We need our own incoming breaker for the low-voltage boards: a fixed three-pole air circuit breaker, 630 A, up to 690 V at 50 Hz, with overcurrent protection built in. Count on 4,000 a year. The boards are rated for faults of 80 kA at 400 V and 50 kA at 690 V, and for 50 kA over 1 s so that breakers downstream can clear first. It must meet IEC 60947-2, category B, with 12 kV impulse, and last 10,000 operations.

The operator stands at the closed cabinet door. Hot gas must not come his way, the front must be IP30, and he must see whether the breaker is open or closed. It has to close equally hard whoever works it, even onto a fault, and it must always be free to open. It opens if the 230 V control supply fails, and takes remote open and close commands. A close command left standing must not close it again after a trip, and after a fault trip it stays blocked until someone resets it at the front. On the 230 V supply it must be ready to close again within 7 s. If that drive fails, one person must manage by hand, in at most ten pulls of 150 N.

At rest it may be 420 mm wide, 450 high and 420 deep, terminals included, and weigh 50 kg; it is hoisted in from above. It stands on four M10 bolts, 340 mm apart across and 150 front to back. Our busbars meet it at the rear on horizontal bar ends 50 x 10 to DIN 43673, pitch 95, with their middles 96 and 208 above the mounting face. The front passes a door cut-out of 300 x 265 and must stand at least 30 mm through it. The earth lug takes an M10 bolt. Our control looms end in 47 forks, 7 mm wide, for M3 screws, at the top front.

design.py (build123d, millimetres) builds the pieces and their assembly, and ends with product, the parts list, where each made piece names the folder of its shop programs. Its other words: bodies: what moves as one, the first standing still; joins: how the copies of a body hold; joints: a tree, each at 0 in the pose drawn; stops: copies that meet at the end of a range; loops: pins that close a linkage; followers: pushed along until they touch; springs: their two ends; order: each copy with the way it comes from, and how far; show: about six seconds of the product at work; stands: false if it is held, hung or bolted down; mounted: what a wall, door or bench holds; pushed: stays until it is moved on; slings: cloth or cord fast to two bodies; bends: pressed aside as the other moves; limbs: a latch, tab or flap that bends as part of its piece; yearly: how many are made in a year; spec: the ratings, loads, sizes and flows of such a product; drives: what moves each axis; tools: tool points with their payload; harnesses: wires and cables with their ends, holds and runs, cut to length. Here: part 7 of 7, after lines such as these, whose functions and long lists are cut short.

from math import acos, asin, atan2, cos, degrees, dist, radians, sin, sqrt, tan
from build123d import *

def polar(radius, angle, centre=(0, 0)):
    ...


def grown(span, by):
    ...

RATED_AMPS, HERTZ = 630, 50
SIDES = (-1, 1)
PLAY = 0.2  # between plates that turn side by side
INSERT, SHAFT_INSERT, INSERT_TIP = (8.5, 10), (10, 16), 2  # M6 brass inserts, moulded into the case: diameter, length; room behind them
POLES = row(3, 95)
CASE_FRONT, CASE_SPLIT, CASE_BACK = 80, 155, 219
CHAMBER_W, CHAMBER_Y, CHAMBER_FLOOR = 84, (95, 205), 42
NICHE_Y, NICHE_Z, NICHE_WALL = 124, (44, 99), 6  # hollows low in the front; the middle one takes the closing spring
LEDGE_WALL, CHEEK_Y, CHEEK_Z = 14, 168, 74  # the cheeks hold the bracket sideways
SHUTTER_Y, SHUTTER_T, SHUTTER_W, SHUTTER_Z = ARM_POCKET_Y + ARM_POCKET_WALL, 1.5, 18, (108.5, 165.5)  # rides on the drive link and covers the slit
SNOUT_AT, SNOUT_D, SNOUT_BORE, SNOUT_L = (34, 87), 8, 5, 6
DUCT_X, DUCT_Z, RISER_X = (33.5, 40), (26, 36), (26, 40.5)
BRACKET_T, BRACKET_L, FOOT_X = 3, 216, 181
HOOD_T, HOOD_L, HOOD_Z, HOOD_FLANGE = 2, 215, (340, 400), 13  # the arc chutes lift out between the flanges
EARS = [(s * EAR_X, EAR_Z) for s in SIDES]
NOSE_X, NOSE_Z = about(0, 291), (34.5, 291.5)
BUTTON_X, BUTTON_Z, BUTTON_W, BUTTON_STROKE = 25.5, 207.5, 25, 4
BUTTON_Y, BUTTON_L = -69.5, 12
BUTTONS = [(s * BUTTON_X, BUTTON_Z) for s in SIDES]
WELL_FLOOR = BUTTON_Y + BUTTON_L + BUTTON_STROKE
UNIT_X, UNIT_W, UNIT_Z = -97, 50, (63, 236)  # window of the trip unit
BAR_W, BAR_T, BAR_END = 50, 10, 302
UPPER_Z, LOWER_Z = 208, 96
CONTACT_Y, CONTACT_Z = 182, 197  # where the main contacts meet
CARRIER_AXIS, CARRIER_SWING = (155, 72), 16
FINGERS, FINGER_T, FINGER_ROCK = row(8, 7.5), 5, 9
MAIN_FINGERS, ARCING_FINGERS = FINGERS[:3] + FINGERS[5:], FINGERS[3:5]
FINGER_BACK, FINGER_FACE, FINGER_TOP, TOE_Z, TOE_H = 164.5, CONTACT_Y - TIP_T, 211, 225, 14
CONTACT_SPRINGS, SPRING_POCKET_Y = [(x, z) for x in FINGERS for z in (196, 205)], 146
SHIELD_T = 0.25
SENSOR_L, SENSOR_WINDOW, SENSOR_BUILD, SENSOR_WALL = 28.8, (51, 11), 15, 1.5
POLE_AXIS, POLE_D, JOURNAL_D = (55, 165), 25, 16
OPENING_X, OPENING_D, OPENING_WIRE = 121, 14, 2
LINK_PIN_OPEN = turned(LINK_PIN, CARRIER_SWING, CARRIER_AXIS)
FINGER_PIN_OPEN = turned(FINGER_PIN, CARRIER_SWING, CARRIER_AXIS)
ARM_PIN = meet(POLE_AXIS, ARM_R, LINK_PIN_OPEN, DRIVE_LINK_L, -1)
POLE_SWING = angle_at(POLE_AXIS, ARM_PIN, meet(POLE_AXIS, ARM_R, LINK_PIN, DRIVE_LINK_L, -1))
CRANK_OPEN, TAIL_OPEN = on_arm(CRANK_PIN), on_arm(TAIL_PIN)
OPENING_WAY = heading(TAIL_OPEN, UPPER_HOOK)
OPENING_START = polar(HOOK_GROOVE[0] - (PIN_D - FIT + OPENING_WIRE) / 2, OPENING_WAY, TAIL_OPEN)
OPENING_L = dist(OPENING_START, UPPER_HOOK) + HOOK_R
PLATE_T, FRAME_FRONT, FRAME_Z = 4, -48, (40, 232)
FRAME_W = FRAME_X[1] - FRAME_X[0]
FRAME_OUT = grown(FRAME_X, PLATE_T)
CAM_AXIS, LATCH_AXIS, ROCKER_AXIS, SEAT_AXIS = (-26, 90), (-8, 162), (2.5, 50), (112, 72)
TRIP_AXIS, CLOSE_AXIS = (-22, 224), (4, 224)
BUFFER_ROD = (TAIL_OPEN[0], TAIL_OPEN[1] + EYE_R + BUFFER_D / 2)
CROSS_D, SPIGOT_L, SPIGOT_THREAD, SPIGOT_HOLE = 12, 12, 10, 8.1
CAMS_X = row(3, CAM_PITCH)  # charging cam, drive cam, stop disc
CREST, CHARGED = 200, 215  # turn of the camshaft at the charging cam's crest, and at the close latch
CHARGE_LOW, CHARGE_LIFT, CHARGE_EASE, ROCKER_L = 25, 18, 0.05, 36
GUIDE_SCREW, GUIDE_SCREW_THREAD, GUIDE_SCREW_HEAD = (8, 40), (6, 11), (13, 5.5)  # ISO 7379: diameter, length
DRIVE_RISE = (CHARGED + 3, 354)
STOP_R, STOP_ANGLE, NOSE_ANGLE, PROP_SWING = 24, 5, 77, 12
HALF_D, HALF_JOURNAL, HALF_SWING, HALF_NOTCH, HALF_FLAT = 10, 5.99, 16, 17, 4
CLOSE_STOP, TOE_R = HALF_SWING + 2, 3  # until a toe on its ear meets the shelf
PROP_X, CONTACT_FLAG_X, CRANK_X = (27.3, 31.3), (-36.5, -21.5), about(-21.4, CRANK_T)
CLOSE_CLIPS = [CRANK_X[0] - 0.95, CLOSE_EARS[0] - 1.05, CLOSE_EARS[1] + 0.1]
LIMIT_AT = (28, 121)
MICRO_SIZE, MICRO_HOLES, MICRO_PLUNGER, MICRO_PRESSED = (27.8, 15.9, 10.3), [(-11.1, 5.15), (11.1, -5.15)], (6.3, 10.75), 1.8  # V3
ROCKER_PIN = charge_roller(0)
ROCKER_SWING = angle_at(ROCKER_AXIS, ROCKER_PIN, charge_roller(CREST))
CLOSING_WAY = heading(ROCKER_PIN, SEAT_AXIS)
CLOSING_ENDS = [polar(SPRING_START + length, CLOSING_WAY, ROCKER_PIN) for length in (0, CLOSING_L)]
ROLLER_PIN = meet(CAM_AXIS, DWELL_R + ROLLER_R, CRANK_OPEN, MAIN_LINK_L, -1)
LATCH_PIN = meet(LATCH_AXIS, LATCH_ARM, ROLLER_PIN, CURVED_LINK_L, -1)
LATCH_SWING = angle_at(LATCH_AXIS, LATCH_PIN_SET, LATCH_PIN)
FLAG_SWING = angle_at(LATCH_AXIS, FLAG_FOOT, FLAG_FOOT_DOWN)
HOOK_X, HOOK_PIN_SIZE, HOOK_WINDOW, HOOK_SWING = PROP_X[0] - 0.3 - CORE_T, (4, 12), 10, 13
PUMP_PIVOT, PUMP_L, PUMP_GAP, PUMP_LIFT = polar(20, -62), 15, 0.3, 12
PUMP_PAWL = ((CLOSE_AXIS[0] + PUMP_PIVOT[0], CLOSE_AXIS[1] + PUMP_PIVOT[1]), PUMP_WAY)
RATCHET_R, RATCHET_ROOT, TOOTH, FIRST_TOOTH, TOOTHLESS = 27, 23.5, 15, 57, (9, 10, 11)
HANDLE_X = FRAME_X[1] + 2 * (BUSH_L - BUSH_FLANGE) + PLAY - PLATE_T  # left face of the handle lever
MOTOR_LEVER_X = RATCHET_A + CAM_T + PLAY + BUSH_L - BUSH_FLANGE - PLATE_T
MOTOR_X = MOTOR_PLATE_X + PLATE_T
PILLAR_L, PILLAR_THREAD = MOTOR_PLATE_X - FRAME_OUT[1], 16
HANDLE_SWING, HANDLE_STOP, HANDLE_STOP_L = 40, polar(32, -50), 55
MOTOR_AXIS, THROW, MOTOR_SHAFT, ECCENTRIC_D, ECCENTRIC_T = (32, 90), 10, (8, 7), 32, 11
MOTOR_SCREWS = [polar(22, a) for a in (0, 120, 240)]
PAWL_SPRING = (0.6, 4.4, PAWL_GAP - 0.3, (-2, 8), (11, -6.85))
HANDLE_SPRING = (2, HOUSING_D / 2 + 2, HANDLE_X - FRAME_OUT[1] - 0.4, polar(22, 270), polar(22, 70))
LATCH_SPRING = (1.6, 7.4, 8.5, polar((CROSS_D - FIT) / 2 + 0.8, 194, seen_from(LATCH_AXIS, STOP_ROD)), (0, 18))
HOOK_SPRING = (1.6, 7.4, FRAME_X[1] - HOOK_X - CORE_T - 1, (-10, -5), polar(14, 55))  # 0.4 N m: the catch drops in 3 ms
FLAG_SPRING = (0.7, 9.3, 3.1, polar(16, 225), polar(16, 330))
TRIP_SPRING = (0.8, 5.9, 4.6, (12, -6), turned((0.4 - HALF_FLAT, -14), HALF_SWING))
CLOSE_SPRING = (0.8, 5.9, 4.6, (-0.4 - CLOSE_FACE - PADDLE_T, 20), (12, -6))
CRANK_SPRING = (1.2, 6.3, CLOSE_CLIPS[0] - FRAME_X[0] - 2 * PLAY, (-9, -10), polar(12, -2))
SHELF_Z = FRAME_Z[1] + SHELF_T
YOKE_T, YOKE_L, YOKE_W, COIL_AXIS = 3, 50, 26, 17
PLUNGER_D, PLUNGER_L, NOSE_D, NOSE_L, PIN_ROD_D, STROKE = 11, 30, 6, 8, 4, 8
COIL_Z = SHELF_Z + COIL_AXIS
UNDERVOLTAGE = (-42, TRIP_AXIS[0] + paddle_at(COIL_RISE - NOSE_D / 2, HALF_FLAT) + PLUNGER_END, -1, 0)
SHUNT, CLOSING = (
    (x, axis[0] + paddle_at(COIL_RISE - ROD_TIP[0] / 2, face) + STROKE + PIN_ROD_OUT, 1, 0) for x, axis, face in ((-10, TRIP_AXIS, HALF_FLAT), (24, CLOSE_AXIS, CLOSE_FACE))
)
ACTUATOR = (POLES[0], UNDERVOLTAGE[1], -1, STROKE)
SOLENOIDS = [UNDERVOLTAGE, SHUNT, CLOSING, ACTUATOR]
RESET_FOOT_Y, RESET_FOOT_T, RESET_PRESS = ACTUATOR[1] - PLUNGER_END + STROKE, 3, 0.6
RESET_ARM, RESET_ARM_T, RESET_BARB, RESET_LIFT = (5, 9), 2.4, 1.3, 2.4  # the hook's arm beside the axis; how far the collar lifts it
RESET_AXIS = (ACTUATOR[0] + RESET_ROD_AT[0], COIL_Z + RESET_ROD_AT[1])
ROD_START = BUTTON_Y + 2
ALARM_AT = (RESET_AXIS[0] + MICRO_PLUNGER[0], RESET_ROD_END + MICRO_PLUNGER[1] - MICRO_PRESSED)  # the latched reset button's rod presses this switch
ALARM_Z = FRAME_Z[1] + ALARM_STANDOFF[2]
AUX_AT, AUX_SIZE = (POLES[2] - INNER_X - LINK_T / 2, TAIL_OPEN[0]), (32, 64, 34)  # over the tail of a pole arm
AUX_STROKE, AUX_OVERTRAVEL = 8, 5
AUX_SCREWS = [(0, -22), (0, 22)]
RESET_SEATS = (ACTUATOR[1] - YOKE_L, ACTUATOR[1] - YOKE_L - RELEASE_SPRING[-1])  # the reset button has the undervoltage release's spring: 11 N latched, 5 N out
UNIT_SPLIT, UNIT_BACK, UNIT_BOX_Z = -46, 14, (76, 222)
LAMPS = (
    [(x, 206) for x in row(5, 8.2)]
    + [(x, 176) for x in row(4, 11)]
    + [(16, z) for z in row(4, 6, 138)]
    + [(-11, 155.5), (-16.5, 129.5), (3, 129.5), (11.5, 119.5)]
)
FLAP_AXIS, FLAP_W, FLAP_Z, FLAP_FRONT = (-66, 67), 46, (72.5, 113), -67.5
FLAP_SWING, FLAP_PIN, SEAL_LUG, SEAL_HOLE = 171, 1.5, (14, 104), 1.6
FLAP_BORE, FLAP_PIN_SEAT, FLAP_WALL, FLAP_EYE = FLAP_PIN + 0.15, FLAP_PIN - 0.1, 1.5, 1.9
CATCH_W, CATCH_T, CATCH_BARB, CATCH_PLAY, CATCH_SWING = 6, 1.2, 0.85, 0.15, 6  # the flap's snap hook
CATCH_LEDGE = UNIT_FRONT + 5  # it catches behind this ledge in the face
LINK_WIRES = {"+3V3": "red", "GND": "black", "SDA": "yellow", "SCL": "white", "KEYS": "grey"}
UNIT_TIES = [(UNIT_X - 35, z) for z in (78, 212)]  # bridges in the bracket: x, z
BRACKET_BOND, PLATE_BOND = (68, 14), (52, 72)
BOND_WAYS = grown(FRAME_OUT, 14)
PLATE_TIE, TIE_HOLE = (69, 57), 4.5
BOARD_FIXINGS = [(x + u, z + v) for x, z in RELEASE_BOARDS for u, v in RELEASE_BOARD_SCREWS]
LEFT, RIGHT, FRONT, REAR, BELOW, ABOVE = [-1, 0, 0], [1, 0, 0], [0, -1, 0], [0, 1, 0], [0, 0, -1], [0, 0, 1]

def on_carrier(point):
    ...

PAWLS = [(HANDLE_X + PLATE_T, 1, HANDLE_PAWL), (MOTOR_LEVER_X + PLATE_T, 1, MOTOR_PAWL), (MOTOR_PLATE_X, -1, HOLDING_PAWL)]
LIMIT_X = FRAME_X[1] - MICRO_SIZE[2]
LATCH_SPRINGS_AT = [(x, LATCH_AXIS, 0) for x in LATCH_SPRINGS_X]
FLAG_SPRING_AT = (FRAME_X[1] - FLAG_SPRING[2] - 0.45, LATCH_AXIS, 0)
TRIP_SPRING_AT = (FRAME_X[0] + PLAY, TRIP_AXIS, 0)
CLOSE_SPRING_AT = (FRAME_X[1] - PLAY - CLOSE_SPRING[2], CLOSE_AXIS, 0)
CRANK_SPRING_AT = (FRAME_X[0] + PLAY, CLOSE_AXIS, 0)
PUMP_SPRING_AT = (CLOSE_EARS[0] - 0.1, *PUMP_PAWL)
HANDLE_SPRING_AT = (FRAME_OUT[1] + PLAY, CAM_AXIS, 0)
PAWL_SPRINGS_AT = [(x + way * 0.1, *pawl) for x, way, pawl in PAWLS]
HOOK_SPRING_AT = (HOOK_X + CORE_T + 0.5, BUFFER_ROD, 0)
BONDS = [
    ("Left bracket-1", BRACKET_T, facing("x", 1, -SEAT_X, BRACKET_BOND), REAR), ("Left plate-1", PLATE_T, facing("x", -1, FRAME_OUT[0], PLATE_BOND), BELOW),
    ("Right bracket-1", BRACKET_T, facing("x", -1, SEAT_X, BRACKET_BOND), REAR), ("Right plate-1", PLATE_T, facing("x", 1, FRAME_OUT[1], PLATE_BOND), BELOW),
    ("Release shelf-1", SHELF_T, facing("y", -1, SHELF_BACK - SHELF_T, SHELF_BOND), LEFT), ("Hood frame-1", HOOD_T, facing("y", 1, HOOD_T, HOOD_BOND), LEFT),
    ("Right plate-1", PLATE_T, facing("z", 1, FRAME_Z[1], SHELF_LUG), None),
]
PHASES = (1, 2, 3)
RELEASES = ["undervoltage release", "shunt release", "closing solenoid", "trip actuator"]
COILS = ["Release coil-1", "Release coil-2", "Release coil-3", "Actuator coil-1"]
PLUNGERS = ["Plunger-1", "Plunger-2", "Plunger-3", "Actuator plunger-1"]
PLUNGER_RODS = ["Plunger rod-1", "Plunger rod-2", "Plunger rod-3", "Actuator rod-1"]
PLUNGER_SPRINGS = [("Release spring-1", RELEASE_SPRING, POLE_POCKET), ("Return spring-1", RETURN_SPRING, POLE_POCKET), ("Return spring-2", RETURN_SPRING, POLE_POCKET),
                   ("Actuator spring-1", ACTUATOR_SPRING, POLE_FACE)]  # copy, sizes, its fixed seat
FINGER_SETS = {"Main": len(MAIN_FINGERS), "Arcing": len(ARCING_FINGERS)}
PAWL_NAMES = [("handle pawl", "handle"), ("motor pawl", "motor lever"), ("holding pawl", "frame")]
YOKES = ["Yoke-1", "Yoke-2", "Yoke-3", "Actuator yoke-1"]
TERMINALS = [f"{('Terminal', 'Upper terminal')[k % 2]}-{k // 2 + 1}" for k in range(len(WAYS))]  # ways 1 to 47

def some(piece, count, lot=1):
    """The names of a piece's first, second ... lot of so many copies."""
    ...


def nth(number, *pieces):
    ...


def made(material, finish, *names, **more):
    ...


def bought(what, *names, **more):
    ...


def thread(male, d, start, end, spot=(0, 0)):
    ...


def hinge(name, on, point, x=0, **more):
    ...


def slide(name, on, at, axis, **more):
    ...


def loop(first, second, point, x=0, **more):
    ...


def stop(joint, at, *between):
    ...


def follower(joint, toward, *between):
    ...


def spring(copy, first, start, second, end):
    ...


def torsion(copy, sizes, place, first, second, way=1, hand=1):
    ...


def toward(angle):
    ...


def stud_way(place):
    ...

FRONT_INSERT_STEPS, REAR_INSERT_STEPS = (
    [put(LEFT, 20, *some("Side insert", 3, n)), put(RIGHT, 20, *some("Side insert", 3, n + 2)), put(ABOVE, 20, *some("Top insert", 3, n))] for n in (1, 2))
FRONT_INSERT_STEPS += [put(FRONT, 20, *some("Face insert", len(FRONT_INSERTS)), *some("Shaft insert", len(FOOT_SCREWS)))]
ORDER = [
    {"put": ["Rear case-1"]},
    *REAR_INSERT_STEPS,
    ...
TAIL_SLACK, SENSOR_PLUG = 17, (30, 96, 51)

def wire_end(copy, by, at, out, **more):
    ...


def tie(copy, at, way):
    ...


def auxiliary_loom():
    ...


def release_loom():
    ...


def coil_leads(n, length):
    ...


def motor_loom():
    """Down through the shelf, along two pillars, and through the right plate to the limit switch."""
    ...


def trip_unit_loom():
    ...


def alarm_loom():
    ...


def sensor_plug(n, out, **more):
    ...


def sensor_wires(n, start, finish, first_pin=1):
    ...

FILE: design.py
def sensor_leads(n):
    """A sensor's leads never enter the chamber: they are bedded in a groove of the case's back, pushed forward through the duct, and get their plug in the niche."""
    pole, (snout_x, snout_z), groove = POLES[n - 1], SNOUT_AT, CASE_BACK - 3.5
    x, z = pole + sum(DUCT_X) / 2, sum(DUCT_Z) / 2
    return {
        "name": f"Sensor leads {n}", "after": "@front case",
        "ends": {"CT": wire_end(f"Sensor winding-{n}", "lead", (pole + snout_x, CHAMBER_Y[1] - SENSOR_WALL, snout_z), REAR, row=ABOVE, pitch=1.1),
                 "plug": sensor_plug(n, REAR, mates=f"Sensor loom.P{n}", fitted_in_place=True)},
        "holds": {"groove": {"by": "glue", "on": "Rear case-1", "at": [x, groove - 2, CHEEK_Z], "along": BELOW}},
        "runs": [{"via": ["CT", 23, [pole + snout_x, groove, snout_z], "groove", 166, [x, groove, z], [x, NICHE_Y - 4, z], [pole + SENSOR_PLUG[0], NICHE_Y - 5, SENSOR_PLUG[2]], "plug"],
                  "dressed": True, "cover": "sleeve"}],
        "wires": sensor_wires(n, "CT", "plug"),
    }

def sensor_loom():
    """Tied to the outside of both plates; between them it lies on the floor of the case's niche."""
    (left, right), (y, z), (tie_x, tie_z) = grown(FRAME_OUT, 3.5), (PLATE_TIE[0], PLATE_TIE[1] - 5), UNIT_TIES[0]
    floor = [[x, CASE_FRONT + 8, NICHE_Z[0] + 3] for x in (20, -45)]
    return {
        "name": "Sensor loom", "after": "Unit bracket screw-2",
        "ends": {**{f"P{n}": sensor_plug(n, FRONT, mates=f"Sensor leads {n}.plug") for n in PHASES}, "board": {"board": "Power board-1", "ref": "J2"}},
        "holds": {"right": tie("Right plate-1", (right, y, z), REAR), "left": tie("Left plate-1", (left, y, z), FRONT),
                  "bracket": tie("Trip unit bracket-1", (tie_x, UNIT_BACK - 3, tie_z), ABOVE)},
        "runs": [["P1", 26, "left"], ["P2", 115, floor[1], "left"], ["P3", 105, [100, y, z], [62, 58, z], "right", 135, *floor, "left"],
                 {"via": ["left", 115, [-80, 56, z], [-120, 18, z], "bracket"], "cover": "sleeve"}, ["bracket", 45, "board"]],
        "wires": [wire for n in PHASES for wire in sensor_wires(n, f"P{n}", "board", 4 * n - 3)],
    }


def board_link():
    return {
        "name": "Board link", "after": "Board screw-5",
        "ends": {"power": {"board": "Power board-1", "ref": "J4"}, "display": {"board": "Display board-1", "ref": "J1"}},
        "runs": [["power", 75, "display"]],
        "wires": [[net, f"power.{pin}", f"display.{pin}", f"AWG26 {colour}", 0.1] for pin, (net, colour) in enumerate(LINK_WIRES.items(), 1)],
    }


def earth_lead(name, lugs, length, *points):
    return {
        "name": name, "after": "Hood screw-4",
        "ends": {key: wire_end(copy, "ring M6", place.position, way, row=stud_way(place)) for key, (copy, _, place, way) in zip("ab", lugs)},
        "runs": [["a", length, *points, "b"]],
        "wires": [["PE", "a.1", "b.1", "16 mm2 green-yellow"]],
    }


HARNESSES = [
    auxiliary_loom(), release_loom(), coil_leads(1, 80), coil_leads(2, 80), coil_leads(3, 65), motor_loom(), trip_unit_loom(), alarm_loom(),
    *map(sensor_leads, PHASES), sensor_loom(), board_link(),
    earth_lead("Left earth lead", BONDS[:2], 150, [BOND_WAYS[0], PLATE_BOND[0], NOSE_Z[0]]),
    earth_lead("Right earth lead", BONDS[2:4], 160, [BOND_WAYS[1], PLATE_BOND[0], NOSE_Z[0]]),
    earth_lead("Hood earth lead", BONDS[4:6], 100),
]

ZINC, BLACK, DARK, IVORY = "zinc steel", "#161616 plastic", "#33343a plastic", "#dcdccf plastic"
BRONZE = {"material": "sintered bronze SINT-A50, oil-soaked", "finish": "bronze, brass-coloured"}
LOCKED = " with locking patch"  # DIN 267-28, against the blows of the mechanism
GEAR_MOTOR = "worm gear motor 230 V 85 VA, 170 rpm, 2.5 N m, shaft 8, with suppression capacitor"
MICROSWITCH = "snap-action microswitch V3, plunger, 10 A 250 V, tabs 4.8"
AUXILIARY = "auxiliary switch, four changeover contacts 6 A 230 V, sprung plunger with 5 mm of overtravel, tabs 4.8"
SPIGOTS = [thread(True, 8, 0, -SPIGOT_L), thread(True, 8, FRAME_W, FRAME_W + SPIGOT_L)]
# Turn of the camshaft after each stroke of the handle, and where the roller drops into the drive cam's recess and the trip latch resets
HANDLE_STROKES, RESET_START = (2 * TOOTH, 4 * TOOTH), 188
# The drive cam lifts the latched roller: camshaft and pole shaft along the cam's law
CLOSING_STROKE = [(DRIVE_RISE[0], 0), *[(DRIVE_RISE[0] + (DRIVE_RISE[1] - DRIVE_RISE[0]) * k / 8, POLE_SWING * (65 - (8 - k) ** 2) / 64) for k in (1, 3, 5, 7)], (360, POLE_SWING)]
# The freed latch lets the roller run down the cam's dwell: shares of their travel that latch, pole shaft and trip actuator have left
OPENING_STROKE = [(0.65, 0.9, 1), (0.25, 0.58, 0.7), (0, 0.1, 0), (0, 0, 0)]
CLOSED = {"trip latch": -LATCH_SWING, "pole shaft": POLE_SWING}

product = {
    "name": "Fixed three-pole air circuit breaker, 630 A",
    "yearly": 4000,
    "pieces": {
        **made("BMC", BLACK, "Front case", "Rear case", "Carrier", "Link shutter", "Shutter guide"),
        **made("BMC", "grey plastic", "Chute housing", "Chute baffle", "Chute lid"),
        **made("PC-ABS V0", IVORY, "Front cover"),
        **made("PC-ABS V0", "#e03a30 plastic", "Open button", folder="push_button"),
        **made("PC-ABS V0", "#109a7c plastic", "Close button", folder="push_button"),
        **made("PC-ABS V0", "#e03a30 plastic", "Reset button", "Contact flag"),
        **made("PC-ABS V0", "#d4d6d8 plastic", "Charge flag"),
        **made("PC-ABS V0", DARK, "Trip unit face", "Trip unit case"),
        **made("PC", "clear", "Key flap", "Flag window"),
        **made("PC", "clear #1d4a40 plastic", "Display window"),
        **made("silicone", "#56585e plastic", "Key mat"),
        **made("PA6-GF30 V0", BLACK, "Terminal block", "Handle grip"),
        **made("PBT-GF30 V0", BLACK, "Sensor case", "Coil former", "Bobbin"),
        **made("acetal (POM)", "white plastic", "Thrust collar"),
        **made("cast epoxy", BLACK, "Sensor potting"),
        **made("polyester film", DARK, "Rating label", "Wiring label"),
        **made("polyester film", "white plastic", "Position label"),
        **made("aramid paper", "#e6dcb4 plastic", "Spring shield", flexible=True),
        **made("FR4", "green", "Display board", "Power board", "Release board"),
        **made("G10 laminate", "#b8b070 plastic", "Drive link"),
        **made("GPO-3 laminate", "#77777a plastic", "Hood plate", "Arc screen"),
        **made("rubber PU", "black rubber", "Buffer"),
        **made("rubber PU", "black rubber", "Rod buffer"),  # 80 Shore A
        **made("rubber NBR", "black rubber", "Carrier pad"),  # 70 Shore A, of low rebound
        **made("steel DC01", "#2c2c2e paint", "Left bracket", "Right bracket", "Hood frame"),
        **made("steel DC01", ZINC, "Release shelf", "Trip unit bracket", "Yoke", "Actuator yoke", "Pole washer", "Trip paddle", "Close paddle", "Ready lever", "Hood cleat", "Slot guard"),
        **made("steel DC01", "nickel", "Splitter plate", "Front runner"),
        **made("mild steel S235", ZINC, "Left plate", "Right plate", "Bearing block", "Cam spacer", "Catch spacer"),
        **made("structural steel S355", ZINC, "Pole shaft", "Pole arm", "Main link", "Curved link", "Rocker plate", "Handle lever", "Motor lever",
               "Spring fork", "Guide washer", "Eccentric", "Motor plate", "Spring anchor", "Shaft stay", "Catch sector"),
        **made("alloy steel 42CrMo4", ZINC, "Spacer shaft", "Latch shaft", "Rocker shaft", threads=SPIGOTS),
        **made("free-cutting steel 11SMnPb30", ZINC, "Motor pillar", threads=[thread(False, 8, 0, PILLAR_THREAD), thread(False, 8, PILLAR_L, PILLAR_L - PILLAR_THREAD)]),
        **made("free-cutting steel 11SMnPb30", ZINC, "Cover post", "Open rod", "Close rod", "Spring seat"),
        **made("free-cutting steel 11SMnPb30", "blackened steel", "Bearing housing"),
        **made("cold-heading steel C10C", ZINC, "Fixed core", "Actuator core", "Plunger", "Actuator plunger", "Reset rod"),
        **made("cold-heading steel C10C", ZINC, "Pawl rivet", set=True),
        **made("case-hardening steel 16MnCr5", "blackened steel", "Camshaft", "Lever sleeve"),
        **made("case-hardening steel 16MnCr5", "blackened steel", "Charging cam", "Drive cam", "Stop disc", "Roller", "Ratchet wheel", "Pawl", "Trip latch", "Close latch",
               "Short pin", "Long pin", "Tail pin", "Stop pin", "Pawl stud", "Trip shaft", "Close shaft", "Close crank", "Anti-pumping pawl",
               "Holding pawl", "Rebound catch", "Flag pin"),
        **made("stainless steel 304", "stainless steel", "Carrier leg", "Plunger rod", "Actuator rod", "Finger spacer", "Cocking wedge"),
        **made("stainless steel 17-4PH", "stainless steel", "Carrier pin"),  # aged to H900, yield strength 1,170 MPa: a fault bends the link's pin with 950
        **made("copper ETP", "silver", "Upper bar", "Lower bar", "Contact block", "Main finger", "Arcing finger", "Arc runner"),
        **made("tungsten-copper contact", "steel", "Arcing contact tip", "Fixed arcing contact"),
        **made("silver contact AgNi", "silver", "Main contact tip"),
        **made("silver contact AgSnO2", "silver", "Fixed contact"),
        **made("brass C260", "nickel", "Terminal", "Upper terminal", set=True),
        **made("aluminium 6061-T6", "aluminium", "Pivot bracket"),
        **made("copper winding", "copper", "Sensor winding", "Measuring coil", "Release coil", "Actuator coil"),
        **made("grain-oriented electrical steel", "steel", "Sensor core"),
        **made("spring steel", "blackened steel", "Closing spring", "Opening spring", "Contact spring", "Button spring", "Return spring", "Release spring",
               "Actuator spring", "Latch spring", "Flag spring", "Trip shaft spring", "Close shaft spring", "Close paddle spring", "Handle spring", "Pawl spring",
               "Anti-pumping spring", "Catch spring", "Inner closing spring"),
        **made("spring steel", "blackened steel", "Holding pawl spring", folder="pawl_spring"),
        **made("spring steel", "blackened steel", "Reset spring", folder="release_spring"),
        **bought("knurled mould-in brass insert M6 x 10, outside 8.5, with a waist", "Face insert", "Side insert", "Top insert",
                 material="brass", finish="brass", grams=2, threads=[thread(False, 6, 0, INSERT[1])]),
        **bought("knurled mould-in brass insert M6 x 16, outside 10, with a waist", "Shaft insert",
                 material="brass", finish="brass", grams=6.3, threads=[thread(False, 6, 0, SHAFT_INSERT[1])]),
        **bought("ISO4762 M6x140" + LOCKED, "Case bolt"),
        **bought("ISO4032 M6", "Case nut", "Bonding nut"),
        **bought("ISO4762 M6x20" + LOCKED, "Chute screw"),
        **bought("ISO10642 M8x55" + LOCKED, "Bar screw"),
        **bought("ISO4762 M6x30" + LOCKED, "Pivot screw", "Bearing screw"),
        **bought("ISO4762 M6x25" + LOCKED, "Stay screw"),
        **bought("ISO4762 M6x16" + LOCKED, "Shelf screw"),
        **bought("ISO4762 M6x12" + LOCKED, "Plate screw", "Anchor screw"),
        **bought("ISO4762 M6x35", "Contact screw"),
        **bought("ISO4762 M8x16", "Pillar screw"),
        **bought("ISO4762 M5x12" + LOCKED, "Runner screw", "Motor screw"),
        **bought("ISO4017 M5x6" + LOCKED, "Unit bracket screw"),
        **bought("ISO4762 M3x6" + LOCKED, "Yoke screw"),
        **bought("STUD M6x15", "Bonding stud"),
        **bought("STANDOFF M3x8", "Board standoff"),
        **bought("STANDOFF M3x25", "Alarm standoff"),
        **bought("CLINCH M3", "Hood plate nut", "Cleat nut"),
        **bought("CLINCH M5", "Block nut"),
        **bought("push-in rubber grommet 8 x 11 x 15 for sheet 4", "Plate grommet", material="rubber", finish="black rubber", grams=0.8),
        **bought("push-in rubber grommet 8 x 11 x 15 for sheet 3", "Shelf grommet", material="rubber", finish="black rubber", grams=0.7),
        **bought("ISO4762 M4x10" + LOCKED, "Auxiliary screw"),
        **bought("ISO7380 M6x12" + LOCKED, "Bracket screw", "Hood screw", finish="blackened steel"),
        **bought("ISO10642 M4x16" + LOCKED, "Grip screw"),
        **bought("ISO7045 M3x6" + LOCKED, "Hood plate screw", "Cleat screw", "Release board screw"),
        **bought("ISO7045 M3x10", "Paddle screw"),
        **bought("ISO7045 M3x14" + LOCKED, "Limit switch screw", "Alarm switch screw"),
        **bought("ISO7045 M5x10", "Block screw"),
        **bought("ISO7045 M5x12", "Cover screw"),
        **bought("ISO7045 M6x12", "Lug screw"),
        **bought("ISO4026 M4x12" + LOCKED, "Eccentric screw"),
        **bought("ISO4026 M3x8", "Latch setting screw"),
        **bought("TAPPING 2.9x8", "Board screw"),
        **bought("TAPPING 2.9x9.5", "Unit face screw"),
        **bought("TAPPING 3.5x9.5", "Unit mounting screw"),
        **bought("terminal screw M3 x 7 with captive square washer", "Terminal screw", material="steel", finish="nickel", grams=1, threads=[thread(True, 3, -1, -7)]),
        **bought("ISO4017 M10x35", "Earth bolt"),
        **bought("ISO4032 M10", "Earth nut"),
        **bought("ISO4032 M8", "Shaft nut"),
        **bought("ISO4032 M3", "Latch setting nut"),
        **bought("ISO7089 M10", "Earth washer"),
        **bought("ISO7089 M6", "Case washer", "Pivot washer", "Chute washer", "Lug washer"),
        **bought("conical spring washer M6, DIN 6796, 6.4 x 14 x 1.5", "Contact washer", material="spring steel", finish=ZINC, grams=1.4),
        **bought("serrated lock washer M8, DIN 6798 A, 8.4 x 15 x 0.8", "Shaft lock washer", "Pillar lock washer", material="spring steel", finish=ZINC, grams=0.7),
        **bought("curved spring washer M5, DIN 137 A, 5.3 x 10 x 0.5", "Cover spring washer", material="spring steel", finish=ZINC, grams=0.2),
        **bought("large washer 5.3 x 13 x 1", "Block washer", material="steel", finish=ZINC, grams=0.9),
        **bought("spring lock washer M10, DIN 127 B, 10.2 x 18.1 x 2.2", "Earth lock washer", material="spring steel", finish=ZINC, grams=2.6),
        **bought("serrated lock washer M3, DIN 6798 A, 3.2 x 6 x 0.4", "Paddle lock washer", material="spring steel", finish=ZINC, grams=0.05),
        **bought("serrated lock washer M6, DIN 6798 A, 6.4 x 11 x 0.7", "Bonding lock washer", material="spring steel", finish=ZINC, grams=0.3),
        **bought("DIN6799 4", "Button clip"),
        **bought("DIN6799 5", "Pawl clip", "Anti-pumping clip"),
        **bought("DIN6799 7", "Carrier clip", "Short pin clip", "Long pin clip", "Tail pin clip", "Stop pin clip", "Close shaft clip"),
        **bought("DIN6799 9", "Shaft clip"),
        **bought("hardened dowel pin 8 m6 x 55, steel, ISO 8734", "Handle stop", material="hardened steel, 60 HRC", finish="ground steel", grams=21.6),
        **bought("hardened dowel pin 6 m6 x 16, steel, ISO 8734", "Eccentric pin", material="hardened steel, 60 HRC", finish="ground steel", grams=3.55),
        **bought("hardened dowel pin 4 m6 x 12, steel, ISO 8734", "Catch pin", material="hardened steel, 60 HRC", finish="ground steel", grams=1.18),
        **bought("hardened dowel pin 4 m6 x 16, steel, ISO 8734", "Seat pin", material="hardened steel, 60 HRC", finish="ground steel", grams=1.57),
        **bought("wrapped composite bush 8 x 10 x 8", "Pivot bush", material="mild steel strip with sintered bronze and PTFE lining", finish="tin-plated steel", grams=1.7),
        **bought("grooved pin ISO 8745 1.5 x 6", "Flap pin", material="steel", finish="steel", grams=0.08),
        **bought("shoulder screw 8 x 40, M6, ISO 7379, 12.9" + LOCKED, "Guide screw", material="alloy steel 12.9", finish="blackened steel", grams=23,
                 threads=[thread(True, GUIDE_SCREW_THREAD[0], 0, -GUIDE_SCREW_THREAD[1])]),
        **bought("flanged sintered bush 16 x 22 x 12, flange 28 x 3", "Pole bush", "Lever bush", grams=18.7, **BRONZE),
        **bought("flanged sintered bush 20 x 24 x 12, flange 30 x 3", "Motor lever bush", grams=15.9, **BRONZE),
        **bought("flanged sintered bush 12 x 18 x 8, flange 24 x 3", "End bush", grams=11.4, **BRONZE),
        **bought("drawn cup needle bearing HK 0606, 6 x 10 x 6", "Needle bearing", material="steel", finish="steel", grams=1.5),
        **bought("full complement drawn cup needle bearing HN 0808, 8 x 12 x 8", "Roller bearing", material="steel", finish="steel", grams=3),
        **bought("drawn cup needle bearing HK 1612, 16 x 22 x 12", "Camshaft bearing", material="steel", finish="steel", grams=12),
        **bought("flexible copper braid 2 x 120 mm2 with pressed ends", "Main braid", material="copper braid", finish="copper", grams=150),
        **bought("flexible copper braid 70 mm2 with pressed ends", "Arcing braid", material="copper braid", finish="copper", grams=35),
        **bought("ring magnet NdFeB N35SH 11 x 4.2 x 2", "Holding magnet", material="magnet NdFeB", finish="nickel", grams=1.2),
        **bought("four-digit seven-segment LED display 0.4 in, green, 2 V 10 mA", "Display", material="epoxy", finish="#1d4a40 plastic", grams=5),
        **bought("press-fit light pipe 2 x 7.5 with crush ribs", "Light pipe", material="PC", finish="clear", grams=0.03),
        **bought(GEAR_MOTOR, "Gear motor", material="steel", finish="grey paint", grams=950, threads=[thread(False, 5, 0, 10, spot) for spot in MOTOR_SCREWS]),
        **bought(GEAR_MOTOR, "Gear motor shaft", material="steel", finish="steel", grams=18),
        **bought(MICROSWITCH, "Limit switch", "Alarm switch", material="pbt", finish=BLACK, grams=6.1),
        **bought(MICROSWITCH, "Limit switch plunger", "Alarm switch plunger", material="pbt", finish="red plastic", grams=0.1),
        **bought(AUXILIARY, "Auxiliary switch", material="pbt", finish="grey plastic", grams=110, threads=[thread(False, 4, 0, 8, spot) for spot in AUX_SCREWS]),
        **bought(AUXILIARY, "Auxiliary switch plunger", material="pbt", finish=BLACK, grams=3),
    },
    "bodies": {
        "frame": ["Rear case-1"],
        "handle": nth(1, "Handle lever", "Handle grip", "Lever bush", "Pawl stud", "Pawl clip", "Pawl spring") + some("Grip screw", 2),
        "motor": nth(1, "Gear motor shaft", "Eccentric", "Eccentric pin", "Eccentric screw"),
        "motor lever": ["Motor lever-1", "Motor lever bush-1", *nth(2, "Pawl stud", "Pawl clip", "Pawl spring")],
        "handle pawl": ["Pawl-1"],
        "motor pawl": ["Pawl-2"],
        "holding pawl": ["Holding pawl-1"],
        "camshaft": nth(1, "Camshaft", "Charging cam", "Drive cam", "Stop disc", "Stop pin", "Stop pin clip", "Lever sleeve") + ["Roller-3", "Roller bearing-3", *some("Cam spacer", 2), *some("Ratchet wheel", 2)],
        "rocker": some("Rocker plate", 2) + nth(1, "Long pin", "Long pin clip", "Roller", "Roller bearing"),
        "spring guide": nth(1, "Spring fork", "Guide screw", "Guide washer"),
        "spring seat": ["Spring seat-1", *some("Seat pin", 2)],
        "trip latch": ["Trip latch-1"],
        "curved links": some("Curved link", 2) + nth(4, "Short pin", "Short pin clip"),
        "main links": some("Main link", 2) + nth(2, "Long pin", "Long pin clip", "Roller", "Roller bearing") + nth(3, "Long pin", "Long pin clip"),
        "pole shaft": ["Pole shaft-1", "Catch sector-1", *some("Pole arm", 6), *some("Tail pin", 2), "Flag pin-1", *[name for n in PHASES for name in nth(n, "Short pin", "Short pin clip", "Tail pin clip")]],
        "rebound catch": ["Rebound catch-1"],
        "cocking wedges": some("Cocking wedge", 2),
        **{f"link {n}": [f"Drive link-{n}"] for n in PHASES},
        **{f"shutter {n}": [f"Link shutter-{n}"] for n in PHASES},
        **{f"carrier {n}": [f"Carrier-{n}", *some("Carrier leg", 2, n), *some("Carrier pin", 3, n), *some("Carrier clip", 3, n), *some("Contact spring", 16, n),
                            *some("Finger spacer", len(FINGERS) - 1, n)] for n in PHASES},
        **{f"{kind} fingers {n}".lower(): [*some(f"{kind} finger", count, n), *some(f"{kind} contact tip", count, n), f"{kind} braid-{n}"] + [f"Spring shield-{n}"] * (kind == "Main")
           for n in PHASES for kind, count in FINGER_SETS.items()},
        "contact flag": ["Contact flag-1", "Position label-1"],
        "charge flag": ["Charge flag-1"],
        "ready lever": ["Ready lever-1"],
        "close latch": ["Close latch-1", "Catch pin-1"],
        "trip shaft": nth(1, "Trip shaft", "Trip paddle", "Latch setting screw", "Latch setting nut") + some("Paddle lock washer", 2) + some("Paddle screw", 2),
        "close shaft": ["Close shaft-1", "Close crank-1", *some("Close shaft clip", len(CLOSE_CLIPS))],
        "close paddle": nth(1, "Close paddle", "Pawl rivet", "Anti-pumping spring", "Anti-pumping clip"),
        "anti-pumping pawl": ["Anti-pumping pawl-1"],
        "open button": ["Open button-1", "Open rod-1", "Button clip-1"],
        "close button": ["Close button-1", "Close rod-1", "Button clip-2"],
        **{name: [PLUNGERS[n - 1], PLUNGER_RODS[n - 1], f"Rod buffer-{n}"] + ["Thrust collar-1"] * (name == "trip actuator") for n, name in enumerate(RELEASES, 1)},
        "reset button": ["Reset button-1", "Reset rod-1"],
        "auxiliary switch": ["Auxiliary switch plunger-1"],
        "limit switch": ["Limit switch plunger-1"],
        "alarm switch": ["Alarm switch plunger-1"],
        "key flap": ["Key flap-1"],
    },
    "joins": [
        *[["Front case-1", name, "overmould"] for step in FRONT_INSERT_STEPS for name in step["put"]],
        *[["Rear case-1", name, "overmould"] for step in REAR_INSERT_STEPS for name in step["put"]],
        *[[name, "Front case-1", "glue"] for name in some("Carrier pad", 3) + some("Shutter guide", 3)],
        *[[name, "Terminal block-1", "stake"] for name in TERMINALS],
        *[[name, "Hood frame-1", "press"] for name in ("Hood plate nut-1", "Hood plate nut-3", *some("Block nut", len(EARS)))],
        *[[name, f"Hood cleat-{n}", "press"] for n in (1, 2) for name in (f"Hood plate nut-{2 * n}", *some("Cleat nut", 2, n))],
        *[[name, "Release shelf-1", "press"] for name in some("Board standoff", len(BOARD_FIXINGS)) + some("Alarm standoff", 2)],
        *[[f"Bonding stud-{n}", piece, "press"] for n, (piece, *_) in enumerate(BONDS, 1)],
        *[[name, "Trip unit face-1", "press"] for name in some("Light pipe", len(LAMPS))],
        *[[*nth(n, first, second), how] for n in PHASES for first, second, how in (
            ("Contact block", "Upper bar", "braze"), ("Fixed contact", "Contact block", "braze"), ("Fixed arcing contact", "Arc runner", "braze"),
            ("Main braid", "Lower bar", "weld"), ("Arcing braid", "Lower bar", "weld"),
            ("Sensor potting", "Sensor case", "glue"), ("Sensor potting", "Measuring coil", "glue"),
            ("Sensor winding", "Sensor core", "glue"), ("Sensor winding", "Sensor case", "glue"), ("Measuring coil", "Coil former", "glue"))],
        *[[bush, f"Pivot bracket-{n}", "press"] for n in PHASES for bush in some("Pivot bush", 2, n)],
        *[join for n in PHASES for kind, count in FINGER_SETS.items() for tip, finger in zip(some(f"{kind} contact tip", count, n), some(f"{kind} finger", count, n))
          for join in ([tip, finger, "braze"], [finger, f"{kind} braid-{n}", "weld"])],
        *[[arm, "Pole shaft-1", "weld"] for arm in (*some("Pole arm", 6), "Catch sector-1")],
        *[[housing, plate, "glue"] for housing, plate in zip(some("Bearing housing", 2), nth(1, "Left plate", "Right plate"))],  # anaerobic retaining compound
        *[[coil, bobbin, "glue"] for coil, bobbin in zip(COILS, some("Bobbin", 4))],
        *[[first, second, "press"] for first, second in (
            *zip(some("Fixed core", 3) + ["Actuator core-1"], YOKES), *zip(some("Pole bush", 2), some("Bearing block", 2)),
            ("End bush-1", "Motor plate-1"),
            *zip(some("Camshaft bearing", 2), some("Bearing housing", 2)), ("Lever sleeve-1", "Camshaft-1"), *[(pin, "Spring seat-1") for pin in some("Seat pin", 2)],
            *[(bearing, plate) for n, plate in enumerate(nth(1, "Left plate", "Right plate"), 1) for bearing in some("Needle bearing", 2, n)],
            *zip(PLUNGER_RODS, PLUNGERS), *zip(some("Roller bearing", 3), some("Roller", 3)), ("Lever bush-1", "Handle lever-1"), ("Motor lever bush-1", "Motor lever-1"),
            *zip(some("Pawl stud", 3), nth(1, "Handle lever", "Motor lever", "Motor plate")),
            ("Handle stop-1", "Right plate-1"), ("Eccentric pin-1", "Eccentric-1"), ("Catch pin-1", "Close latch-1"), ("Buffer-1", "Spacer shaft-3"),
            ("Open rod-1", "Open button-1"), ("Close rod-1", "Close button-1"), ("Reset rod-1", "Reset button-1"),
            ("Flap pin-1", "Trip unit face-1"), ("Flap pin-2", "Trip unit face-1"))],
        ["Holding magnet-1", "Actuator core-1", "glue"],
        ["Pole washer-1", "Holding magnet-1", "glue"],
        ["Pawl rivet-1", "Close paddle-1", "stake"],
        ["Slot guard-1", "Right plate-1", "weld"],
        ["Position label-1", "Contact flag-1", "glue"],
        ["Rating label-1", "Front cover-1", "glue"],
        ["Wiring label-1", "Front cover-1", "glue"],
        ["Flag window-1", "Front cover-1", "glue"],
        ["Display window-1", "Trip unit face-1", "glue"],
        ["Display-1", "Display board-1", "solder"],
    ],
    "joints": [
        hinge("handle", "frame", CAM_AXIS, HANDLE_X, range=[0, HANDLE_SWING]),
        hinge("motor", "frame", MOTOR_AXIS, MOTOR_X),
        hinge("motor lever", "frame", CAM_AXIS, MOTOR_LEVER_X),
        *[hinge(name, on, pawl[0], x, range=sorted([-14 * way, 6 * way])) for (name, on), (x, way, pawl) in zip(PAWL_NAMES, PAWLS)],
        hinge("camshaft", "frame", CAM_AXIS, after={"close shaft": HALF_SWING}, holds_by=["Holding pawl-1", "Ratchet wheel-2"]),
        hinge("rocker", "frame", ROCKER_AXIS, CAMS_X[0], range=[ROCKER_SWING - 1, 1]),
        hinge("spring guide", "rocker", ROCKER_PIN, CAMS_X[0], range=[-1, 1 - ROCKER_SWING]),
        slide("spring seat", "spring guide", (CAMS_X[0], *CLOSING_ENDS[1]), toward(CLOSING_WAY), range=[-CHARGE_LIFT - 1, PLAY]),
        hinge("trip latch", "frame", LATCH_AXIS, range=[-LATCH_SWING, 0], after={"camshaft": CHARGED, "pole shaft": 0}),
        hinge("curved links", "trip latch", LATCH_PIN),
        hinge("main links", "curved links", ROLLER_PIN),
        hinge("pole shaft", "frame", POLE_AXIS, range=[0, POLE_SWING], after={"trip latch": 0, "camshaft": CHARGED + PROP_SWING}),
        hinge("rebound catch", "frame", BUFFER_ROD, HOOK_X, range=[-HOOK_SWING, 1]),
        hinge("cocking wedges", "pole shaft", TAIL_OPEN, ACTUATOR[0], range=[-POLE_SWING - 8, 1]),
        *[joint for n, x in zip(PHASES, POLES) for joint in (
            hinge(f"link {n}", "pole shaft", ARM_PIN, x),
            hinge(f"carrier {n}", "frame", CARRIER_AXIS, x),
            slide(f"shutter {n}", "frame", (x, SHUTTER_Y, sum(SHUTTER_Z) / 2), ABOVE, range=[-1, 17]),
            hinge(f"main fingers {n}", f"carrier {n}", FINGER_PIN_OPEN, x, range=[0, FINGER_ROCK + 1]),
            hinge(f"arcing fingers {n}", f"carrier {n}", FINGER_PIN_OPEN, x, range=[0, FINGER_ROCK + 1]))],
        hinge("contact flag", "frame", LATCH_AXIS, -BUTTON_X),
        hinge("charge flag", "frame", LATCH_AXIS, CAMS_X[2], range=[0, FLAG_SWING]),
        hinge("ready lever", "frame", LATCH_AXIS, range=[0, FLAG_SWING]),
        hinge("close latch", "frame", LATCH_AXIS, PROP_X[0], range=[0, PROP_SWING]),
        hinge("trip shaft", "frame", TRIP_AXIS, range=[-HALF_SWING, 0]),
        hinge("close shaft", "frame", CLOSE_AXIS, range=[0, HALF_SWING]),
        hinge("close paddle", "frame", CLOSE_AXIS, range=[0, CLOSE_STOP]),
        hinge("anti-pumping pawl", "close paddle", PUMP_PAWL[0], CRANK_X[0], range=[-1, PUMP_LIFT]),
        slide("open button", "frame", (-BUTTON_X, BUTTON_Y, BUTTON_Z), REAR, range=[0, BUTTON_STROKE]),
        # Without control voltage the close button can be pressed too, but closes nothing
        slide("close button", "frame", (BUTTON_X, BUTTON_Y, BUTTON_Z), REAR, range=[0, BUTTON_STROKE], after={RELEASES[0]: STROKE}),
        slide(RELEASES[0], "frame", (*UNDERVOLTAGE[:2], COIL_Z), REAR, range=[0, STROKE]),
        *[slide(name, "frame", (x, y, COIL_Z), FRONT, range=[0, STROKE]) for name, (x, y, *_) in zip(RELEASES[1:], (SHUNT, CLOSING))],
        slide("trip actuator", "frame", (*ACTUATOR[:2], COIL_Z), FRONT, range=[0, STROKE], after=CLOSED),
        slide("reset button", "frame", (RESET_AXIS[0], RESET_SEATS[0], RESET_AXIS[1]), FRONT, range=[-RESET_PRESS, STROKE], after={**CLOSED, "trip actuator": STROKE}),
        slide("auxiliary switch", "frame", (*AUX_AT, SHELF_Z), BELOW, range=[-AUX_OVERTRAVEL, AUX_STROKE]),
        slide("limit switch", "frame", (LIMIT_X + MICRO_SIZE[2] / 2, LIMIT_AT[0] + MICRO_PLUNGER[0], LIMIT_AT[1]), ABOVE, range=[0, MICRO_PRESSED]),
        slide("alarm switch", "frame", (RESET_AXIS[0], ALARM_AT[1], ALARM_Z + MICRO_SIZE[2] / 2), FRONT, range=[0, MICRO_PRESSED]),
        hinge("key flap", "frame", FLAP_AXIS, UNIT_X, range=[0, FLAP_SWING], after={"flap catch": CATCH_SWING}, holds_by="hand"),
    ],
    "limbs": [{
        "name": "flap catch", "of": "Key flap-1", "at": [UNIT_X, FLAP_FRONT + FLAP_WALL, FLAP_Z[1] - CATCH_T / 2], "axis": RIGHT, "range": [0, CATCH_SWING],
        "box": [[-CATCH_W / 2 - 0.5, FLAP_FRONT + FLAP_WALL + 0.1, FLAP_Z[1] - 2.5], [CATCH_W / 2 + 0.5, CATCH_LEDGE + 3, FLAP_Z[1] + 1]],
    }, {
        "name": "reset hook", "of": "Reset button-1", "at": [ACTUATOR[0] + sum(RESET_ARM) / 2, RESET_SEATS[0] + YOKE_T, COIL_Z + YOKE_W / 2 + 2], "axis": RIGHT, "range": [0, 3],
        "box": [[ACTUATOR[0], RESET_SEATS[0] + YOKE_T, COIL_Z], [ACTUATOR[0] + YOKE_W / 2, CASE_FRONT, COIL_Z + YOKE_W]],
    }],
    "stops": [
        *[stop("handle", at, "Handle lever-1", "Handle stop-1") for at in (0, HANDLE_SWING)],
        stop("trip latch", -LATCH_SWING, "Trip latch-1", "Spacer shaft-1"),
        stop("trip shaft", -HALF_SWING, "Latch setting screw-1", "Release shelf-1"),
        stop("close latch", 0, "Close latch-1", "Spacer shaft-1"),
        stop("pole shaft", 0, "Pole arm-3", "Buffer-1"),
        stop("close paddle", CLOSE_STOP, "Close paddle-1", "Release shelf-1"),
        *[stop(f"{name.lower()} button", at, copy, "Front cover-1") for n, name in enumerate(("Open", "Close"), 1)
          for at, copy in ((0, f"Button clip-{n}"), (BUTTON_STROKE, f"{name} button-1"))],
        *[stop(name, at, *nth(n, piece, "Fixed core")) for n, name in enumerate(RELEASES[:3], 1) for at, piece in ((0, "Rod buffer"), (STROKE, "Plunger"))],
        stop("key flap", 0, "Key flap-1", "Trip unit face-1"),
        stop("key flap", FLAP_SWING, "Key flap-1", "Front cover-1"),
        stop("trip actuator", 0, "Actuator plunger-1", "Pole washer-1"),
        stop("trip actuator", STROKE, "Cocking wedge-1", "Actuator core-1"),
        stop("reset button", -RESET_PRESS, "Reset button-1", "Actuator yoke-1"),
        stop("reset button", STROKE, "Reset rod-1", "Actuator yoke-1"),
    ],
    "loops": [
        loop("motor lever", "motor", polar(THROW, 0, MOTOR_AXIS), MOTOR_LEVER_X + PLATE_T / 2, type="slot", along=REAR),
        loop("main links", "pole shaft", CRANK_OPEN),
        *[loop(f"link {n}", f"carrier {n}", LINK_PIN_OPEN, x) for n, x in zip(PHASES, POLES)],
        loop("contact flag", "pole shaft", TAIL_OPEN, -BUTTON_X, type="slot", along=REAR),
    ],
    "followers": [
        follower("rocker", 1, "Roller-1", "Charging cam-1"),
        follower("spring seat", 1, "Spring seat-1", "Spacer shaft-4"),
        follower("spring guide", -1, "Seat pin-1", "Spacer shaft-4"),
        *[follower(f"{kind} fingers {n}".lower(), -1, f"{kind} contact tip-{FINGER_SETS[kind] * n}", f"{fixed}-{n}")
          for n in PHASES for kind, fixed in zip(FINGER_SETS, ("Fixed contact", "Fixed arcing contact"))],
        *[follower(name, 1, *nth(n, "Pawl", "Ratchet wheel")) for n, (name, _) in enumerate(PAWL_NAMES[:2], 1)],
        follower("holding pawl", -1, "Holding pawl-1", "Ratchet wheel-2"),
        follower("close latch", -1, "Close latch-1", "Roller-3"),
        follower("rebound catch", 1, "Rebound catch-1", "Catch sector-1", "Catch pin-1"),
        *[{"joint": f"shutter {n}", "between": nth(n, "Link shutter", "Drive link"), "pushed": True} for n in PHASES],
        follower("cocking wedges", -1, "Cocking wedge-1", "Thrust collar-1"),
        follower("reset hook", -1, "reset hook", "Thrust collar-1", "Actuator yoke-1"),
        follower("charge flag", 1, "Charge flag-1", "Stop disc-1"),
        follower("ready lever", 1, "Ready lever-1", "Charge flag-1"),
        follower("trip shaft", -1, "Trip paddle-1", "Plunger-1", "Open rod-1", "Plunger rod-2", "Actuator plunger-1", "Reset button-1"),
        follower("anti-pumping pawl", 1, "Anti-pumping pawl-1", "Close crank-1", "Trip paddle-1", "Contact flag-1", "Ready lever-1"),
        follower("close paddle", -1, "Close paddle-1", "Close rod-1", "Plunger rod-3"),
        follower("close shaft", -1, "Close crank-1", "Anti-pumping pawl-1"),
        follower("auxiliary switch", 1, "Auxiliary switch plunger-1", "Pole arm-5"),
        follower("limit switch", 1, "Limit switch plunger-1", "Charge flag-1"),
        follower("alarm switch", 1, "Alarm switch plunger-1", "Reset rod-1"),
    ],
    "slings": [[f"{kind} braid-{n}", f"{kind} fingers {n}".lower(), "frame"] for n in PHASES for kind in FINGER_SETS],  # the braids flex, and never come taut
    "bends": [[f"Spring shield-{n}", finger] for n in PHASES for finger in some("Arcing finger", len(ARCING_FINGERS), n)],

    "springs": [
        *[spring(copy, "spring guide", (CAMS_X[0], *CLOSING_ENDS[0]), "spring seat", (CAMS_X[0], *CLOSING_ENDS[1])) for copy in nth(1, "Closing spring", "Inner closing spring")],
        *[spring(copy, "frame", (s * OPENING_X, *polar(OPENING_L, OPENING_WAY, OPENING_START)), "pole shaft", (s * OPENING_X, *OPENING_START))
          for copy, s in zip(some("Opening spring", 2), SIDES)],
        *[spring(copy, f"carrier {n}", (pole + x, *on_carrier((SPRING_POCKET_Y, z))), ("main" if x in MAIN_FINGERS else "arcing") + f" fingers {n}", (pole + x, *on_carrier((FINGER_BACK - SHIELD_T, z))))
          for n, pole in zip(PHASES, POLES) for copy, (x, z) in zip(some("Contact spring", 16, n), CONTACT_SPRINGS)],
        *[spring(copy, "frame", (x, WELL_FLOOR, z), name, (x, ROD_START, z)) for copy, name, (x, z) in zip(some("Button spring", 2), ("open button", "close button"), BUTTONS)],
        *[spring(copy, "frame", (x, y + way * seat, COIL_Z), name, (x, y + way * (seat + sizes[-1]), COIL_Z))
          for (copy, sizes, seat), name, (x, y, way, _) in zip(PLUNGER_SPRINGS, RELEASES, SOLENOIDS)],
        *[torsion(copy, LATCH_SPRING, at, "frame", name) for copy, at, name in zip(some("Latch spring", 2), LATCH_SPRINGS_AT, ("trip latch", "close latch"))],
        spring("Reset spring-1", "frame", (RESET_AXIS[0], RESET_SEATS[0], RESET_AXIS[1]), "reset button", (RESET_AXIS[0], RESET_SEATS[1], RESET_AXIS[1])),
        torsion("Catch spring-1", HOOK_SPRING, HOOK_SPRING_AT, "rebound catch", "frame"),
        torsion("Flag spring-1", FLAG_SPRING, FLAG_SPRING_AT, "charge flag", "frame"),
        torsion("Trip shaft spring-1", TRIP_SPRING, TRIP_SPRING_AT, "frame", "trip shaft"),
        torsion("Close shaft spring-1", CRANK_SPRING, CRANK_SPRING_AT, "frame", "close shaft"),
        torsion("Close paddle spring-1", CLOSE_SPRING, CLOSE_SPRING_AT, "close paddle", "frame"),
        torsion("Anti-pumping spring-1", PAWL_SPRING, PUMP_SPRING_AT, "close paddle", "anti-pumping pawl", -1),
        torsion("Handle spring-1", HANDLE_SPRING, HANDLE_SPRING_AT, "frame", "handle"),
        *[torsion(copy, PAWL_SPRING, at, on, name, way, way)
          for copy, at, (name, on), (_, way, _) in zip((*some("Pawl spring", 2), "Holding pawl spring-1"), PAWL_SPRINGS_AT, PAWL_NAMES, PAWLS)],
    ],
    "drives": [
        {"joint": "motor", "by": ["Gear motor-1", "Gear motor shaft-1"], "rated": 2.5, "peak": 5, "speed": 1020, "brake": False},
        # A release's coil pulls with 19 to 35 N at 70% of the voltage; the trip actuator's only frees its spring, which gives these forces
        *[{"joint": name, "by": [COILS[n - 1], PLUNGERS[n - 1]], "rated": rated, "peak": peak, "speed": 400, "brake": False}
          for n, (name, (rated, peak)) in enumerate(zip(RELEASES, [(19, 27)] * 3 + [(21, 31)]), 1)],
    ],
    "tools": [{"on": "Main contact tip-9", "at": [MAIN_FINGERS[2], *on_carrier((CONTACT_Y, CONTACT_Z))], "payload_kg": 0}],
    # Main circuit: three phases of 690 V, 630 A: upper bar, contact block, fingers, braids, lower bar.
    "harnesses": HARNESSES,
    "order": ORDER,
    "show": [
        *[{"move": move, "seconds": 0.35} for turn in HANDLE_STROKES for move in ({"handle": HANDLE_SWING, "camshaft": turn}, {"handle": 0})],
        {"move": {"motor": 360 * (RESET_START - HANDLE_STROKES[-1]) / TOOTH, "camshaft": RESET_START}, "seconds": 1.1, "steady": True},
        {"move": {"motor": 360 * ((CHARGED - HANDLE_STROKES[-1]) // TOOTH), "camshaft": CHARGED, "trip latch": -LATCH_SWING, "pole shaft": 0}, "seconds": 0.3, "steady": True},
        {"move": {RELEASES[0]: STROKE}, "seconds": 0.2},
        {"move": {"close button": BUTTON_STROKE}, "seconds": 0.3},
        *[{"move": {"camshaft": cam, "pole shaft": pole, "trip latch": -LATCH_SWING}, "seconds": 0.13, "steady": True} for cam, pole in CLOSING_STROKE],
        {"move": {"close button": 0}, "seconds": 0.4},
        {"move": {"trip actuator": STROKE}, "seconds": 0.2},
        {"move": {"reset button": STROKE}, "seconds": 0.2},
        *[{"move": {"trip latch": -LATCH_SWING * latch, "pole shaft": POLE_SWING * pole, "trip actuator": STROKE * plunger}, "seconds": 0.13, "steady": True}
          for latch, pole, plunger in OPENING_STROKE],
        {"move": {"reset button": 0, "flap catch": CATCH_SWING}, "seconds": 0.3},
        {"move": {"key flap": 100, "open button": BUTTON_STROKE, **{name: STROKE for name in RELEASES[1:3]}}, "seconds": 0.5},
        {"move": {"key flap": 0, "open button": 0, **{name: 0 for name in RELEASES[:3]}}, "seconds": 0.5},
        {"move": {"flap catch": 0}, "seconds": 0.1},
    ],
    "stands": False,
    "mounted": ["Left bracket-1", "Right bracket-1"],
    "spec": {
        "size": [2 * FOOT_X, 373, HOOD_Z[1] + HOOD_T],
        "grams": 42000,
        "volts": 690, "amps": RATED_AMPS, "hz": HERTZ, "ka": 80, "bil_kv": 12, "watts_lost": 50, "cooling": "AN", "ip": "IP30",
        "work": [{"drive": "pole shaft", "by": "spring", "out": "carrier 2", "travel": CARRIER_SWING},
                 {"drive": "close button", "by": "finger", "out": "close paddle", "travel": HALF_SWING}],
        "loads": [{"joint": "handle", "newtons": 150},
                  *[{"on": bar, "newtons": 4700, "way": RIGHT, "at": [0, (CASE_BACK + BAR_END) / 2, z]}
                    for bar, z in (("Upper bar-2", UPPER_Z), ("Lower bar-2", LOWER_Z))]],  # a short circuit's peak of 176 kA; it loads all poles
        "mates": [*[[bar, "bar end 50"] for bar in some("Upper bar", 3) + some("Lower bar", 3)], ["Earth bolt-1", "stud M10"]],
        "swap": {"pull": ABOVE, "grip": "Left bracket-1", "release": "bolts", "live": False, "tools": True},  # it is hoisted by the holes of both brackets
    },
}
